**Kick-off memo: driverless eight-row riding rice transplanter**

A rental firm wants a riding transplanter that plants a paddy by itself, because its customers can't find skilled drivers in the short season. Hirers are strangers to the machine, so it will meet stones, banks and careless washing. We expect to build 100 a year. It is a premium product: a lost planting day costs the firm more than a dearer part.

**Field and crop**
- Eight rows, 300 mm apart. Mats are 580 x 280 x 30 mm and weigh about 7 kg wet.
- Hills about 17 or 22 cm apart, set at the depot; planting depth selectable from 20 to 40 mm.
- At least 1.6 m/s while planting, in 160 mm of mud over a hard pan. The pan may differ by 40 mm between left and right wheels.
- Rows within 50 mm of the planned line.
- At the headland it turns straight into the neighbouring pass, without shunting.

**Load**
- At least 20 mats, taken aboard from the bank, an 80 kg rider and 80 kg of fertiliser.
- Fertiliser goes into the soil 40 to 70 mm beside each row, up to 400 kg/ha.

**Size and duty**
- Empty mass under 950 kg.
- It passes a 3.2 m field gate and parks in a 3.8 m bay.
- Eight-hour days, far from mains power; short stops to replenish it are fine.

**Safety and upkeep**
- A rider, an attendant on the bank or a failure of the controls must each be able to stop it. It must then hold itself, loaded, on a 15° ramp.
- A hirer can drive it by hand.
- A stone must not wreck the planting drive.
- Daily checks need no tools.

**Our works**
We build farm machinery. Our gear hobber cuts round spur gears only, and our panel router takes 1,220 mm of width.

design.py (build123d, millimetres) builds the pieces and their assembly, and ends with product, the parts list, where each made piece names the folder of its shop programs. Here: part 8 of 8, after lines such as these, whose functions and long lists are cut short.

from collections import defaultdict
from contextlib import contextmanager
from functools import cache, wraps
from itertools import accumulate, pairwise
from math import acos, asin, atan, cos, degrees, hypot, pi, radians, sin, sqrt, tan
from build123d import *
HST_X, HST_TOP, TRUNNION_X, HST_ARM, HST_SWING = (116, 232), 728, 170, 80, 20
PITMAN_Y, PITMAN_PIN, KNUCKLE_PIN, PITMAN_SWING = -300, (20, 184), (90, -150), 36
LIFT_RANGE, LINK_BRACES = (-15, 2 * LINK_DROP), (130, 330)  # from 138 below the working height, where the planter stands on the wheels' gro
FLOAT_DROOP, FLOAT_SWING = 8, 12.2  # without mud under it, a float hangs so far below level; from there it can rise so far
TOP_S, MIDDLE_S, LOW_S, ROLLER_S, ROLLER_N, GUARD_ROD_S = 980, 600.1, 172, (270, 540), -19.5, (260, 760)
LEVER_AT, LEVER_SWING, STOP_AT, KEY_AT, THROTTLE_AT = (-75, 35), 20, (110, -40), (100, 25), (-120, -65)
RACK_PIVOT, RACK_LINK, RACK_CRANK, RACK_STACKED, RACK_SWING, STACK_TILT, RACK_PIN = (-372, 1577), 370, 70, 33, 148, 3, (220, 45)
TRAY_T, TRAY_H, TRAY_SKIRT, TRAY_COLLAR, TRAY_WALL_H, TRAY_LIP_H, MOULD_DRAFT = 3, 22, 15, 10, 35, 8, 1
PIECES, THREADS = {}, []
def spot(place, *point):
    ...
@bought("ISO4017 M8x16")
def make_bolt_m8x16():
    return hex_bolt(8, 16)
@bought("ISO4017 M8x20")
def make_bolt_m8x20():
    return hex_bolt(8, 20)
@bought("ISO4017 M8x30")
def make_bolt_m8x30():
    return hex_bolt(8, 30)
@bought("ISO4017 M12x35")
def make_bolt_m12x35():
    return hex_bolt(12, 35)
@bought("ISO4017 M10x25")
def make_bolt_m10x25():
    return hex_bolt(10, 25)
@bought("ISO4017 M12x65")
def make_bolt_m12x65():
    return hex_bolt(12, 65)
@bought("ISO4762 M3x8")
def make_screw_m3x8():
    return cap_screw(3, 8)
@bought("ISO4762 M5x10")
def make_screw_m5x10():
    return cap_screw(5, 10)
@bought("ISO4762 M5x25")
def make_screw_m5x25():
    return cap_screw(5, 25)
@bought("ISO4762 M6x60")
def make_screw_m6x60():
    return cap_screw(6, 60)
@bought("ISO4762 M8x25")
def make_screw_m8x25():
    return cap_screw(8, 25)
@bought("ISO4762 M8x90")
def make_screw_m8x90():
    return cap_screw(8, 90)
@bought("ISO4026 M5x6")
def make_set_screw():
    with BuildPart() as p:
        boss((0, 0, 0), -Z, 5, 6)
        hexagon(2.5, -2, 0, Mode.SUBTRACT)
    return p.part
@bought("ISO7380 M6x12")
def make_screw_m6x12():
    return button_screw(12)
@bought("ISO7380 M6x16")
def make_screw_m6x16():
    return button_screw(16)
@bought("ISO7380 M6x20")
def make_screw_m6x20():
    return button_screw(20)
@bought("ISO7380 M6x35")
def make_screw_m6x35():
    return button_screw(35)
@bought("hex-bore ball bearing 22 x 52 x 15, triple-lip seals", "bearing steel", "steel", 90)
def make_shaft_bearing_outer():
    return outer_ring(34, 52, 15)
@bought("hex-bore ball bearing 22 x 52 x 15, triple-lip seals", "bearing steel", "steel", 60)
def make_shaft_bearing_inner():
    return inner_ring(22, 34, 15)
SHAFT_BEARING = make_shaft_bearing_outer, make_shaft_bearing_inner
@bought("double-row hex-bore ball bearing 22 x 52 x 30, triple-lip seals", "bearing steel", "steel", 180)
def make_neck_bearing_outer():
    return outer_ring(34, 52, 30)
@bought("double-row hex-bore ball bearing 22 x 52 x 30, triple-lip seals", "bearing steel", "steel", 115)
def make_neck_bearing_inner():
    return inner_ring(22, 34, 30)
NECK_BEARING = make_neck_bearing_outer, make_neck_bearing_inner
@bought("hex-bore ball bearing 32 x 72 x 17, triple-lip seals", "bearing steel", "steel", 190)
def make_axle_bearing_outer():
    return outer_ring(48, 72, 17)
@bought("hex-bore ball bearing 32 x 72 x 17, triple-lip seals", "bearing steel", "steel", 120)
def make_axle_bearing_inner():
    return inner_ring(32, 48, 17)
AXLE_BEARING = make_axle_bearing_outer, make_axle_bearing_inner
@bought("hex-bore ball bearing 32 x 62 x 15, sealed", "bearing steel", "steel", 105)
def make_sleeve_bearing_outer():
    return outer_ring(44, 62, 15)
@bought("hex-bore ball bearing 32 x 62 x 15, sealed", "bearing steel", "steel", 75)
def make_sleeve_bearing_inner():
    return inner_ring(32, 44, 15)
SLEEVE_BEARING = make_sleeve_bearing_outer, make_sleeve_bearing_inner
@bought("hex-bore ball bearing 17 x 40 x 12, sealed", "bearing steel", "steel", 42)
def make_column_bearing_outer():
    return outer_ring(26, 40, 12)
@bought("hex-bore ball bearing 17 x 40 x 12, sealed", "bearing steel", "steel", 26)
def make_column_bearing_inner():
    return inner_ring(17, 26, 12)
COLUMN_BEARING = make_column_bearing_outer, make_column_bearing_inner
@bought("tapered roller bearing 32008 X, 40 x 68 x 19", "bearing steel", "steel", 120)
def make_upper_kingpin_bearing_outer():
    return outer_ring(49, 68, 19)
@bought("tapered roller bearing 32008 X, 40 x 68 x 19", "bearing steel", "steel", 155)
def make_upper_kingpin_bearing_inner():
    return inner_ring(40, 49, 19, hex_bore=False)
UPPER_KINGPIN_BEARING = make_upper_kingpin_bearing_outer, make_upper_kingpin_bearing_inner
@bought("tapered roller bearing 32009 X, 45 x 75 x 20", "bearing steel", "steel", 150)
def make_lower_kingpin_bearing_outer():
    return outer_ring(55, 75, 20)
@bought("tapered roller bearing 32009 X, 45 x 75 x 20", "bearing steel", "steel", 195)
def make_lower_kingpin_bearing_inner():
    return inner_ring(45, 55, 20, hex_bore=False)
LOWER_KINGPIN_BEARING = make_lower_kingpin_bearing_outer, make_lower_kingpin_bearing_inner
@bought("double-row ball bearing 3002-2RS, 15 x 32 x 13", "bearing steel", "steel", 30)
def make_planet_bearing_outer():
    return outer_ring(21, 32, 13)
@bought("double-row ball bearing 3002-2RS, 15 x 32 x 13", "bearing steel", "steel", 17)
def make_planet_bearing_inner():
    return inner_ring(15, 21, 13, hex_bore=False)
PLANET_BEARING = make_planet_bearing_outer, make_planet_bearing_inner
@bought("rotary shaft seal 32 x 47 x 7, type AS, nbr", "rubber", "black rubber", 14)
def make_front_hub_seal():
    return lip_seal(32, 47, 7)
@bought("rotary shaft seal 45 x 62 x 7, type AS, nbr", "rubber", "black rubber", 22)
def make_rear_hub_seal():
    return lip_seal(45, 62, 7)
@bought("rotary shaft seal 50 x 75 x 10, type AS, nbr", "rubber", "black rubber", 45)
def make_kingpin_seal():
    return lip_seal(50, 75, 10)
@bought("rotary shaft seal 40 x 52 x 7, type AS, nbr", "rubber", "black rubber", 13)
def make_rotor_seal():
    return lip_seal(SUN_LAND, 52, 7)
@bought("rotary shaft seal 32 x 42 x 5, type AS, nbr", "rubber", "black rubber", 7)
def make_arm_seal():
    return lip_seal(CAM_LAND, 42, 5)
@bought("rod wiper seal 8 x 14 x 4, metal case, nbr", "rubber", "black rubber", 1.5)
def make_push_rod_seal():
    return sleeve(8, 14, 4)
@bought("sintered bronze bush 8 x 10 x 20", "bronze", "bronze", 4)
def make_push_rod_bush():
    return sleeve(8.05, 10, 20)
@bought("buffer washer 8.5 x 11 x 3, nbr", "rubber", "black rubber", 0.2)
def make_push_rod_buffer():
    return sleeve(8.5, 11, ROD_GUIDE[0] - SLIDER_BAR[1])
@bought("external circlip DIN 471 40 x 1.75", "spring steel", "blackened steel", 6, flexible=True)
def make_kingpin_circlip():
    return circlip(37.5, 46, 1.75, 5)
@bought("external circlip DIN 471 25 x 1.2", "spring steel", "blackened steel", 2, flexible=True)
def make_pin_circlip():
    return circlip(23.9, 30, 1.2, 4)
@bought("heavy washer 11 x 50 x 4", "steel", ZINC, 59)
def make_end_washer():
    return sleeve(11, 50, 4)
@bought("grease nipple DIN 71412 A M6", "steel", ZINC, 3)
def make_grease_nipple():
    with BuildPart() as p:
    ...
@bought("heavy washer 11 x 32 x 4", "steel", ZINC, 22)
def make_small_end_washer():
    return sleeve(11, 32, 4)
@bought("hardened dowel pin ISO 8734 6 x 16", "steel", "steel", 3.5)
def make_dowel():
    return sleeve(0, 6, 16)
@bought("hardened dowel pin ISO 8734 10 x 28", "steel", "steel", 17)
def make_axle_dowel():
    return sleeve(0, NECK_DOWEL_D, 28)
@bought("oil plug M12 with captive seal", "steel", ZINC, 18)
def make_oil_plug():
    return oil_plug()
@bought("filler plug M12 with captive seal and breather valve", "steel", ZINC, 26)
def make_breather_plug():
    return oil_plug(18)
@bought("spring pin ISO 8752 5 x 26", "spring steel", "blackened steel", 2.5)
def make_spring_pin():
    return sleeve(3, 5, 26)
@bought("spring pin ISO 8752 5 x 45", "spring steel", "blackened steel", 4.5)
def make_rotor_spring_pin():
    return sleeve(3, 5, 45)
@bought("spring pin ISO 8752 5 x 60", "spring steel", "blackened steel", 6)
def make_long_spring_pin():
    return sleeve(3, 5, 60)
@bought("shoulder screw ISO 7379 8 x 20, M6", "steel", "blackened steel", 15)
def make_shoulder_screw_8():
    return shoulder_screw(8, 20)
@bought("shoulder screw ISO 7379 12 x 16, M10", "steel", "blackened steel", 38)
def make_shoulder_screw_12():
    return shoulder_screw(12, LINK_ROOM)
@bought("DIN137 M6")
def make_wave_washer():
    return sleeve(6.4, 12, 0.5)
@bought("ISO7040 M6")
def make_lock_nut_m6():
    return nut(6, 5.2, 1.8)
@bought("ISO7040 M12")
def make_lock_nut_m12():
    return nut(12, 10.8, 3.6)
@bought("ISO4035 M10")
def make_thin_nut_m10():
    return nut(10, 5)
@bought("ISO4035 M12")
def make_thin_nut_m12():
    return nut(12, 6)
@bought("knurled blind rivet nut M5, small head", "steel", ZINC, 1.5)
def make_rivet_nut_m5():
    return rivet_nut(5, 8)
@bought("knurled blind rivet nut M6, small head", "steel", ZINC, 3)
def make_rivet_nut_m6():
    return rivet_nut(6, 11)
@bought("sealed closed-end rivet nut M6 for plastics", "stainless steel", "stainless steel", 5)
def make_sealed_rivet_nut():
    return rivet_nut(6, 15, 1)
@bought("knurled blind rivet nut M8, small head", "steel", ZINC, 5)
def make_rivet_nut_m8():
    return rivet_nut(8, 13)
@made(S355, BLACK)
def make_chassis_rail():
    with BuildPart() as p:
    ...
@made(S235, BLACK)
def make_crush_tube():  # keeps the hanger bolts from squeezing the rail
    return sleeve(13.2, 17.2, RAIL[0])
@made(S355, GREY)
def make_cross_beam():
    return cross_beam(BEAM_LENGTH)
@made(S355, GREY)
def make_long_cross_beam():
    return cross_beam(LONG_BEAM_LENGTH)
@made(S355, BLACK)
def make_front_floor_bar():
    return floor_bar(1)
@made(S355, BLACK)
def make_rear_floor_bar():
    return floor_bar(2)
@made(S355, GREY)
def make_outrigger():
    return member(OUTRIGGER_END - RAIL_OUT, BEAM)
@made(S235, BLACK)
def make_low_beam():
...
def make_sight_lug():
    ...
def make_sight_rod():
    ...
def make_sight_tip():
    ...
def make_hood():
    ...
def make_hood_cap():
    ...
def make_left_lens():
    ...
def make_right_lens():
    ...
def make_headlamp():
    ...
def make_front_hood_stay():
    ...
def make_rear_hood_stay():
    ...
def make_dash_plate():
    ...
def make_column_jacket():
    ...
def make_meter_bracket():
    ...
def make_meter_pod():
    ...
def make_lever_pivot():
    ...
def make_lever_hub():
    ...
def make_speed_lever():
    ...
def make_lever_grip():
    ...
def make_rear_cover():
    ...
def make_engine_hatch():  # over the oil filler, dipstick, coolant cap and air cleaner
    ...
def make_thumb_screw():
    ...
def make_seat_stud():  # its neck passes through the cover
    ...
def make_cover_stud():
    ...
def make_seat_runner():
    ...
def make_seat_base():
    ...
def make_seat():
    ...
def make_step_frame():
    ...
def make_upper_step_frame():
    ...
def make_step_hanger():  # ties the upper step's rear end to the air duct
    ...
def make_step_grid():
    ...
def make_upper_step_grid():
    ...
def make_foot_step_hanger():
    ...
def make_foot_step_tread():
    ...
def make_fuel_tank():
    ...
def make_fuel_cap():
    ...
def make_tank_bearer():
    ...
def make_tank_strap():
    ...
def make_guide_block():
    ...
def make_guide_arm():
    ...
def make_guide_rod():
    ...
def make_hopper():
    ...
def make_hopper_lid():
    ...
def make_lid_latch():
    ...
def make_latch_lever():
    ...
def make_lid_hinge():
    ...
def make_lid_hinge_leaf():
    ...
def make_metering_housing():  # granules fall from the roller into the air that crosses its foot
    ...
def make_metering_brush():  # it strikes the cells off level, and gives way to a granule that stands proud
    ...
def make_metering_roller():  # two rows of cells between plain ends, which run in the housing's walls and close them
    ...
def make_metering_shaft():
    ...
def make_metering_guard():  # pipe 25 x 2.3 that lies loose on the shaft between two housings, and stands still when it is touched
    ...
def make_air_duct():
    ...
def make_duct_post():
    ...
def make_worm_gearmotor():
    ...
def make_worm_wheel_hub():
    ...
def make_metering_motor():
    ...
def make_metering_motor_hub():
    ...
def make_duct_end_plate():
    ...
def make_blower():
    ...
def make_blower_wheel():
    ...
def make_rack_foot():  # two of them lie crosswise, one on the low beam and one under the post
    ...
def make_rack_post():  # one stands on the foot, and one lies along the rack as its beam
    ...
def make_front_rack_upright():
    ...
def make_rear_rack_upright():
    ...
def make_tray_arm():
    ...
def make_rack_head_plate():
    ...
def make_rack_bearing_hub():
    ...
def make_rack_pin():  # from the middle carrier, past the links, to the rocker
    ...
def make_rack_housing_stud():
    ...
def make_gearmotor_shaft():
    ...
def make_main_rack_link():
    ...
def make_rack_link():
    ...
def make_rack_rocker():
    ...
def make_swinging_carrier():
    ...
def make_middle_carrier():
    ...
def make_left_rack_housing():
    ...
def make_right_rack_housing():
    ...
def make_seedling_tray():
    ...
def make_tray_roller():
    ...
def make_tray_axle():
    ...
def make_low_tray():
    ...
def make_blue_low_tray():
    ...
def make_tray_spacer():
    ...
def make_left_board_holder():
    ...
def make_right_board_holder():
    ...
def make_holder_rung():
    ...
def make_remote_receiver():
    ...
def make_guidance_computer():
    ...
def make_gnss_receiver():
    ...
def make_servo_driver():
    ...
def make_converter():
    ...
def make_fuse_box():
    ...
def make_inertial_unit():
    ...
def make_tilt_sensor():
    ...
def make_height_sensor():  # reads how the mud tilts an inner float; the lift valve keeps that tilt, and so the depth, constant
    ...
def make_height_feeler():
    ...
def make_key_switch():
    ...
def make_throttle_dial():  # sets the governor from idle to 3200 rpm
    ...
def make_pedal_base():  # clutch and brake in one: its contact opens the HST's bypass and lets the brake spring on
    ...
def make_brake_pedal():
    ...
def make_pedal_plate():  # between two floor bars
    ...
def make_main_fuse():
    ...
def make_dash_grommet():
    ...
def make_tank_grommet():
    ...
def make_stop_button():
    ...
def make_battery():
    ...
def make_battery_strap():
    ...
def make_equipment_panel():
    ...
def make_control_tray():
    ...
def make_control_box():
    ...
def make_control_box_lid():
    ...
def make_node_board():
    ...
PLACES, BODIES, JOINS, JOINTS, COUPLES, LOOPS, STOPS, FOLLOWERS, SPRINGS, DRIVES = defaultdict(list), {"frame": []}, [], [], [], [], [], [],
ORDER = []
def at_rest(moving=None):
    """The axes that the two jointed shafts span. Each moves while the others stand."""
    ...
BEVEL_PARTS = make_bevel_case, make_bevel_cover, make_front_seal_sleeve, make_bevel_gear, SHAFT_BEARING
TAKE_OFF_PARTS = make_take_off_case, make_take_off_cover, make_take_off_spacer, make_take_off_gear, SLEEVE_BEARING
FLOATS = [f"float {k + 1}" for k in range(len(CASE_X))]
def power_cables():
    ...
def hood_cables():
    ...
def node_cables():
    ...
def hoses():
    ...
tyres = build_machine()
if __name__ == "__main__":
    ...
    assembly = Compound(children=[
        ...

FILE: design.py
        *[place * make_left_side_guard() for place in PLACES["Left side guard"]],  # Left side guard
        *[place * make_right_side_guard() for place in PLACES["Right side guard"]],  # Right side guard
        *[place * make_chain_case() for place in PLACES["Chain case"]],  # Chain case
        *[place * make_chain_case_cover() for place in PLACES["Chain case cover"]],  # Chain case cover
        *[place * make_line_sprocket() for place in PLACES["Line sprocket"]],  # Line sprocket
        *[place * make_rotor_sprocket() for place in PLACES["Rotor sprocket"]],  # Rotor sprocket
        *[place * make_chain() for place in PLACES["Chain"]],  # Chain
        *[place * make_shuttle_chain() for place in PLACES["Shuttle chain"]],  # Shuttle chain
        *[place * make_chain_tensioner() for place in PLACES["Chain tensioner"]],  # Chain tensioner
        *[place * make_right_line_tube() for place in PLACES["Right line tube"]],  # Right line tube
        *[place * make_middle_line_tube() for place in PLACES["Middle line tube"]],  # Middle line tube
        *[place * make_left_line_tube() for place in PLACES["Left line tube"]],  # Left line tube
        *[place * make_line_tube_lug() for place in PLACES["Line tube lug"]],  # Line tube lug
        *[place * make_line_shaft() for place in PLACES["Line shaft"]],  # Line shaft
        *[place * make_rotor_shaft() for place in PLACES["Rotor shaft"]],  # Rotor shaft
        *[place * make_sun_gear() for place in PLACES["Sun gear"]],  # Sun gear
        *[place * make_idler_gear() for place in PLACES["Idler gear"]],  # Idler gear
        *[place * make_planet_gear() for place in PLACES["Planet gear"]],  # Planet gear
        *[place * make_planet_shaft() for place in PLACES["Planet shaft"]],  # Planet shaft
        *[place * make_rotor_case() for place in PLACES["Rotor case"]],  # Rotor case
        *[place * make_rotor_cover() for place in PLACES["Rotor cover"]],  # Rotor cover
        *[place * make_idler_pin() for place in PLACES["Idler pin"]],  # Idler pin
        *[place * make_planet_pin() for place in PLACES["Planet pin"]],  # Planet pin
        *[place * make_left_push_cam() for place in PLACES["Left push cam"]],  # Left push cam
        *[place * make_right_push_cam() for place in PLACES["Right push cam"]],  # Right push cam
        *[place * make_arm_lid() for place in PLACES["Arm lid"]],  # Arm lid
        *[place * make_left_planting_arm() for place in PLACES["Left planting arm"]],  # Left planting arm
        *[place * make_right_planting_arm() for place in PLACES["Right planting arm"]],  # Right planting arm
        *[place * make_claw() for place in PLACES["Claw"]],  # Claw
        *[place * make_push_slider() for place in PLACES["Push slider"]],  # Push slider
        *[place * make_push_rod() for place in PLACES["Push rod"]],  # Push rod
        *[place * make_push_fork() for place in PLACES["Push fork"]],  # Push fork
        *[place * make_push_rod_spring() for place in PLACES["Push rod spring"]],  # Push rod spring
        *[place * make_float() for place in PLACES["Float"]],  # Float
        *[place * make_front_float_strap() for place in PLACES["Front float strap"]],  # Front float strap
        *[place * make_rear_float_strap() for place in PLACES["Rear float strap"]],  # Rear float strap
        *[place * make_float_pivot() for place in PLACES["Float pivot"]],  # Float pivot
        *[place * make_opener_bar() for place in PLACES["Opener bar"]],  # Opener bar
        *[place * make_opener() for place in PLACES["Opener"]],  # Opener
        *[place * make_left_pick_rail() for place in PLACES["Left pick rail"]],  # Left pick rail
        *[place * make_right_pick_rail() for place in PLACES["Right pick rail"]],  # Right pick rail
        *[place * make_table_rail() for place in PLACES["Table rail"]],  # Table rail
        *[place * make_slide_bar() for place in PLACES["Slide bar"]],  # Slide bar
        *[place * make_glide_channel() for place in PLACES["Glide channel"]],  # Glide channel
        *[place * make_middle_bar() for place in PLACES["Middle bar"]],  # Middle bar
        *[place * make_top_bar() for place in PLACES["Top bar"]],  # Top bar
        *[place * make_table_lane() for place in PLACES["Table lane"]],  # Table lane
        *[place * make_lane_extension() for place in PLACES["Lane extension"]],  # Lane extension
        *[place * make_table_side() for place in PLACES["Table side"]],  # Table side
        *[place * make_mat_guard_rod() for place in PLACES["Mat guard rod"]],  # Mat guard rod
        *[place * make_mat_holder() for place in PLACES["Mat holder"]],  # Mat holder
        *[place * make_belt_roller() for place in PLACES["Belt roller"]],  # Belt roller
        *[place * make_roller_bearer() for place in PLACES["Roller bearer"]],  # Roller bearer
        *[place * make_chain_guard() for place in PLACES["Chain guard"]],  # Chain guard
        *[place * make_guard_plate() for place in PLACES["Guard plate"]],  # Guard plate
        *[place * make_guard_stud() for place in PLACES["Guard stud"]],  # Guard stud
        *[place * make_height_sensor_lug() for place in PLACES["Height sensor lug"]],  # Height sensor lug
        *[place * make_roller_collar() for place in PLACES["Roller collar"]],  # Roller collar
        *[place * make_roller_plug() for place in PLACES["Roller plug"]],  # Roller plug
        *[place * make_feed_belt() for place in PLACES["Feed belt"]],  # Feed belt
        *[place * make_feed_ratchet_lever() for place in PLACES["Feed ratchet lever"]],  # Feed ratchet lever
        *[place * make_feed_ratchet_hub() for place in PLACES["Feed ratchet hub"]],  # Feed ratchet hub
        *[place * make_feed_striker() for place in PLACES["Feed striker"]],  # Feed striker
        *[place * make_shuttle_frame() for place in PLACES["Shuttle frame"]],  # Shuttle frame
        *[place * make_shuttle_screw() for place in PLACES["Shuttle screw"]],  # Shuttle screw
        *[place * make_shuttle_nut() for place in PLACES["Shuttle nut"]],  # Shuttle nut
        *[place * make_front_deck() for place in PLACES["Front deck"]],  # Front deck
        *[place * make_deck() for place in PLACES["Deck"]],  # Deck
        *[place * make_left_floor_mat() for place in PLACES["Left floor mat"]],  # Left floor mat
        *[place * make_right_floor_mat() for place in PLACES["Right floor mat"]],  # Right floor mat
        *[place * make_deck_grid() for place in PLACES["Deck grid"]],  # Deck grid
        *[place * make_bumper() for place in PLACES["Bumper"]],  # Bumper
        *[place * make_bumper_loop() for place in PLACES["Bumper loop"]],  # Bumper loop
        *[place * make_bumper_stay() for place in PLACES["Bumper stay"]],  # Bumper stay
        *[place * make_antenna_frame() for place in PLACES["Antenna frame"]],  # Antenna frame
        *[place * make_frame_spacer() for place in PLACES["Frame spacer"]],  # Frame spacer
        *[place * make_frame_crossbar() for place in PLACES["Frame crossbar"]],  # Frame crossbar
        *[place * make_antenna_mast() for place in PLACES["Antenna mast"]],  # Antenna mast
        *[place * make_antenna_plate() for place in PLACES["Antenna plate"]],  # Antenna plate
        *[place * make_antenna() for place in PLACES["Antenna"]],  # Antenna
        *[place * make_antenna_bolt() for place in PLACES["Antenna bolt"]],  # Antenna bolt
        *[place * make_sight_lug() for place in PLACES["Sight lug"]],  # Sight lug
        *[place * make_sight_rod() for place in PLACES["Sight rod"]],  # Sight rod
        *[place * make_sight_tip() for place in PLACES["Sight tip"]],  # Sight tip
        *[place * make_hood() for place in PLACES["Hood"]],  # Hood
        *[place * make_hood_cap() for place in PLACES["Hood cap"]],  # Hood cap
        *[place * make_left_lens() for place in PLACES["Left lens"]],  # Left lens
        *[place * make_right_lens() for place in PLACES["Right lens"]],  # Right lens
        *[place * make_headlamp() for place in PLACES["Headlamp"]],  # Headlamp
        *[place * make_front_hood_stay() for place in PLACES["Front hood stay"]],  # Front hood stay
        *[place * make_rear_hood_stay() for place in PLACES["Rear hood stay"]],  # Rear hood stay
        *[place * make_dash_plate() for place in PLACES["Dash plate"]],  # Dash plate
        *[place * make_column_jacket() for place in PLACES["Column jacket"]],  # Column jacket
        *[place * make_meter_bracket() for place in PLACES["Meter bracket"]],  # Meter bracket
        *[place * make_meter_pod() for place in PLACES["Meter pod"]],  # Meter pod
        *[place * make_lever_pivot() for place in PLACES["Lever pivot"]],  # Lever pivot
        *[place * make_lever_hub() for place in PLACES["Lever hub"]],  # Lever hub
        *[place * make_speed_lever() for place in PLACES["Speed lever"]],  # Speed lever
        *[place * make_lever_grip() for place in PLACES["Lever grip"]],  # Lever grip
        *[place * make_rear_cover() for place in PLACES["Rear cover"]],  # Rear cover
        *[place * make_engine_hatch() for place in PLACES["Engine hatch"]],  # Engine hatch
        *[place * make_thumb_screw() for place in PLACES["Thumb screw"]],  # Thumb screw
        *[place * make_seat_stud() for place in PLACES["Seat stud"]],  # Seat stud
        *[place * make_cover_stud() for place in PLACES["Cover stud"]],  # Cover stud
        *[place * make_seat_runner() for place in PLACES["Seat runner"]],  # Seat runner
        *[place * make_seat_base() for place in PLACES["Seat base"]],  # Seat base
        *[place * make_seat() for place in PLACES["Seat"]],  # Seat
        *[place * make_step_frame() for place in PLACES["Step frame"]],  # Step frame
        *[place * make_upper_step_frame() for place in PLACES["Upper step frame"]],  # Upper step frame
        *[place * make_step_hanger() for place in PLACES["Step hanger"]],  # Step hanger
        *[place * make_step_grid() for place in PLACES["Step grid"]],  # Step grid
        *[place * make_upper_step_grid() for place in PLACES["Upper step grid"]],  # Upper step grid
        *[place * make_foot_step_hanger() for place in PLACES["Foot step hanger"]],  # Foot step hanger
        *[place * make_foot_step_tread() for place in PLACES["Foot step tread"]],  # Foot step tread
        *[place * make_fuel_tank() for place in PLACES["Fuel tank"]],  # Fuel tank
        *[place * make_fuel_cap() for place in PLACES["Fuel cap"]],  # Fuel cap
        *[place * make_tank_bearer() for place in PLACES["Tank bearer"]],  # Tank bearer
        *[place * make_tank_strap() for place in PLACES["Tank strap"]],  # Tank strap
        *[place * make_guide_block() for place in PLACES["Guide block"]],  # Guide block
        *[place * make_guide_arm() for place in PLACES["Guide arm"]],  # Guide arm
        *[place * make_guide_rod() for place in PLACES["Guide rod"]],  # Guide rod
        *[place * make_hopper() for place in PLACES["Hopper"]],  # Hopper
        *[place * make_hopper_lid() for place in PLACES["Hopper lid"]],  # Hopper lid
        *[place * make_lid_latch() for place in PLACES["Lid latch"]],  # Lid latch
        *[place * make_latch_lever() for place in PLACES["Latch lever"]],  # Latch lever
        *[place * make_lid_hinge() for place in PLACES["Lid hinge"]],  # Lid hinge
        *[place * make_lid_hinge_leaf() for place in PLACES["Lid hinge leaf"]],  # Lid hinge leaf
        *[place * make_metering_housing() for place in PLACES["Metering housing"]],  # Metering housing
        *[place * make_metering_brush() for place in PLACES["Metering brush"]],  # Metering brush
        *[place * make_metering_roller() for place in PLACES["Metering roller"]],  # Metering roller
        *[place * make_metering_shaft() for place in PLACES["Metering shaft"]],  # Metering shaft
        *[place * make_metering_guard() for place in PLACES["Metering guard"]],  # Metering guard
        *[place * make_air_duct() for place in PLACES["Air duct"]],  # Air duct
        *[place * make_duct_post() for place in PLACES["Duct post"]],  # Duct post
        *[place * make_worm_gearmotor() for place in PLACES["Worm gearmotor"]],  # Worm gearmotor
        *[place * make_worm_wheel_hub() for place in PLACES["Worm wheel hub"]],  # Worm wheel hub
        *[place * make_metering_motor() for place in PLACES["Metering motor"]],  # Metering motor
        *[place * make_metering_motor_hub() for place in PLACES["Metering motor hub"]],  # Metering motor hub
        *[place * make_duct_end_plate() for place in PLACES["Duct end plate"]],  # Duct end plate
        *[place * make_blower() for place in PLACES["Blower"]],  # Blower
        *[place * make_blower_wheel() for place in PLACES["Blower wheel"]],  # Blower wheel
        *[place * make_rack_foot() for place in PLACES["Rack foot"]],  # Rack foot
        *[place * make_rack_post() for place in PLACES["Rack post"]],  # Rack post
        *[place * make_front_rack_upright() for place in PLACES["Front rack upright"]],  # Front rack upright
        *[place * make_rear_rack_upright() for place in PLACES["Rear rack upright"]],  # Rear rack upright
        *[place * make_tray_arm() for place in PLACES["Tray arm"]],  # Tray arm
        *[place * make_rack_head_plate() for place in PLACES["Rack head plate"]],  # Rack head plate
        *[place * make_rack_bearing_hub() for place in PLACES["Rack bearing hub"]],  # Rack bearing hub
        *[place * make_rack_pin() for place in PLACES["Rack pin"]],  # Rack pin
        *[place * make_rack_housing_stud() for place in PLACES["Rack housing stud"]],  # Rack housing stud
        *[place * make_gearmotor_shaft() for place in PLACES["Gearmotor shaft"]],  # Gearmotor shaft
        *[place * make_main_rack_link() for place in PLACES["Main rack link"]],  # Main rack link
        *[place * make_rack_link() for place in PLACES["Rack link"]],  # Rack link
        *[place * make_rack_rocker() for place in PLACES["Rack rocker"]],  # Rack rocker
        *[place * make_swinging_carrier() for place in PLACES["Swinging carrier"]],  # Swinging carrier
        *[place * make_middle_carrier() for place in PLACES["Middle carrier"]],  # Middle carrier
        *[place * make_left_rack_housing() for place in PLACES["Left rack housing"]],  # Left rack housing
        *[place * make_right_rack_housing() for place in PLACES["Right rack housing"]],  # Right rack housing
        *[place * make_seedling_tray() for place in PLACES["Seedling tray"]],  # Seedling tray
        *[place * make_tray_roller() for place in PLACES["Tray roller"]],  # Tray roller
        *[place * make_tray_axle() for place in PLACES["Tray axle"]],  # Tray axle
        *[place * make_low_tray() for place in PLACES["Low tray"]],  # Low tray
        *[place * make_blue_low_tray() for place in PLACES["Blue low tray"]],  # Blue low tray
        *[place * make_tray_spacer() for place in PLACES["Tray spacer"]],  # Tray spacer
        *[place * make_left_board_holder() for place in PLACES["Left board holder"]],  # Left board holder
        *[place * make_right_board_holder() for place in PLACES["Right board holder"]],  # Right board holder
        *[place * make_holder_rung() for place in PLACES["Holder rung"]],  # Holder rung
        *[place * make_remote_receiver() for place in PLACES["Remote receiver"]],  # Remote receiver
        *[place * make_guidance_computer() for place in PLACES["Guidance computer"]],  # Guidance computer
        *[place * make_gnss_receiver() for place in PLACES["Gnss receiver"]],  # Gnss receiver
        *[place * make_servo_driver() for place in PLACES["Servo driver"]],  # Servo driver
        *[place * make_converter() for place in PLACES["Converter"]],  # Converter
        *[place * make_fuse_box() for place in PLACES["Fuse box"]],  # Fuse box
        *[place * make_inertial_unit() for place in PLACES["Inertial unit"]],  # Inertial unit
        *[place * make_tilt_sensor() for place in PLACES["Tilt sensor"]],  # Tilt sensor
        *[place * make_height_sensor() for place in PLACES["Height sensor"]],  # Height sensor
        *[place * make_height_feeler() for place in PLACES["Height feeler"]],  # Height feeler
        *[place * make_key_switch() for place in PLACES["Key switch"]],  # Key switch
        *[place * make_throttle_dial() for place in PLACES["Throttle dial"]],  # Throttle dial
        *[place * make_pedal_base() for place in PLACES["Pedal base"]],  # Pedal base
        *[place * make_brake_pedal() for place in PLACES["Brake pedal"]],  # Brake pedal
        *[place * make_pedal_plate() for place in PLACES["Pedal plate"]],  # Pedal plate
        *[place * make_main_fuse() for place in PLACES["Main fuse"]],  # Main fuse
        *[place * make_dash_grommet() for place in PLACES["Dash grommet"]],  # Dash grommet
        *[place * make_tank_grommet() for place in PLACES["Tank grommet"]],  # Tank grommet
        *[place * make_stop_button() for place in PLACES["Stop button"]],  # Stop button
        *[place * make_battery() for place in PLACES["Battery"]],  # Battery
        *[place * make_battery_strap() for place in PLACES["Battery strap"]],  # Battery strap
        *[place * make_equipment_panel() for place in PLACES["Equipment panel"]],  # Equipment panel
        *[place * make_control_tray() for place in PLACES["Control tray"]],  # Control tray
        *[place * make_control_box() for place in PLACES["Control box"]],  # Control box
        *[place * make_control_box_lid() for place in PLACES["Control box lid"]],  # Control box lid
        *[place * make_node_board() for place in PLACES["Node board"]],  # Node board
    ])

    four_hills = {**at_rest(), "propeller shaft": 2448}
    product = {
        "name": "Driverless eight-row rice transplanter",
        "yearly": 100,

        "pieces": {name: entry for name, entry in PIECES.items() if PLACES[name]},
        "bodies": BODIES,
        "joins": JOINS,
        "joints": JOINTS,
        "stops": STOPS,
        "loops": LOOPS,
        "couples": COUPLES,
        "followers": FOLLOWERS,
        "springs": SPRINGS,
        "drives": DRIVES,
        "tools": [{"on": "Middle bar-1", "at": list(spot(TABLE, 0, MIDDLE_S, 0)), "payload_kg": 112},  # 16 seedling mats of 7 kg
                  *[{"on": f"Seedling tray-{k + 1}", "at": list(spot(PLACES["Seedling tray"][k], 0, 0, TRAY_H)), "payload_kg": 7} for k in (0, 3)]],
        "carries": [*[{"on": [copy], "newtons": 1000} for copy in ("Seat-1", "Step grid-2", "Upper step grid-1", "Left floor mat-1")], {"on": ["Hopper-1", "Hopper-2"], "newtons": 950},
                    *[{"on": [f"Seedling tray-{k + 1}"], "newtons": 70} for k in range(6)]],
        "spec": {"grams": 850000, "volts": 12},
        # Rails: 12 V from the 45 Ah battery and the 60 A alternator, through the 125 A main fuse and the fuse box, whose main relay the key switch works.
        #   Drive rail, 12 V 100 A behind the stop contactor: servo driver (60 A) and three node boards (25 A each).
        #   Clean rails from the converter: 12 V 5 A (computer, GNSS receiver, pod, steering sensor), 24 V 1 A (inertial unit), 5 V 2 A (speed lever, throttle dial).
        #   Relays in the fuse box: starter (only with the pedal down and the HST in neutral), stop solenoid, governor (3 A, set by CAN), radiator fan (7 A), headlamps (3 A).
        # Stop loop: stop button, remote receiver and the computer's watchdog lie in series with the contactor's coil and the stop solenoid.
        #   Without it the HST's bypass opens and the brake springs on, which stops wheels and planter. The pedal's contact lies in the lead of bypass and brake, and does the same to them at once.
        # Servo driver: steering motor and its encoder, by one hybrid cable. Guidance computer, by CAN: GNSS receiver (antenna by coaxial cable), inertial unit, steering sensor, pod.
        # Node board 1: both rack motors (7.5 A each), brake and HST bypass (4 A) with the pedal's sensor, planting clutch (3 A).
        # Node board 2: HST actuator (3 A), levelling motor (7.5 A), both coils of the lift valve (2 A each).
        # Node board 3: metering motor (7.5 A), blower (10 A), both side clutches (3 A each), both tilt sensors and the height sensor. Each motor's cable also carries its sensor.
        "cables": power_cables() + hood_cables() + node_cables() + hoses(),
        "rolls": {"along": [0, -1, 0], "wheels": tyres, "driven_by": "left rear wheel"},
        "order": ORDER,
        "show": [
            {"move": {**at_rest(), "speed lever": LEVER_SWING, "hst lever": HST_SWING, "crank": 360, **dict.fromkeys(FLOATS, FLOAT_DROOP)}, "seconds": 0.5},
            {"move": {**four_hills, "crank": 2520, "metering": 540, "blower": 2160}, "seconds": 3, "steady": True},
            {"move": {**four_hills, "lift": 8, **dict.fromkeys(FLOATS, 0)}, "seconds": 0.5},
            {"move": {**four_hills, "lift": LIFT_RANGE[1], "steer": PITMAN_SWING, "level": 3, "speed lever": 0, "hst lever": 0}, "seconds": 1.5},
            {"move": {**four_hills, "lift": LIFT_RANGE[1], "left rack": RACK_SWING, "right rack": RACK_SWING, "left guide": 90, "right guide": 90, "steer": 0}, "seconds": 2},
        ],
    }
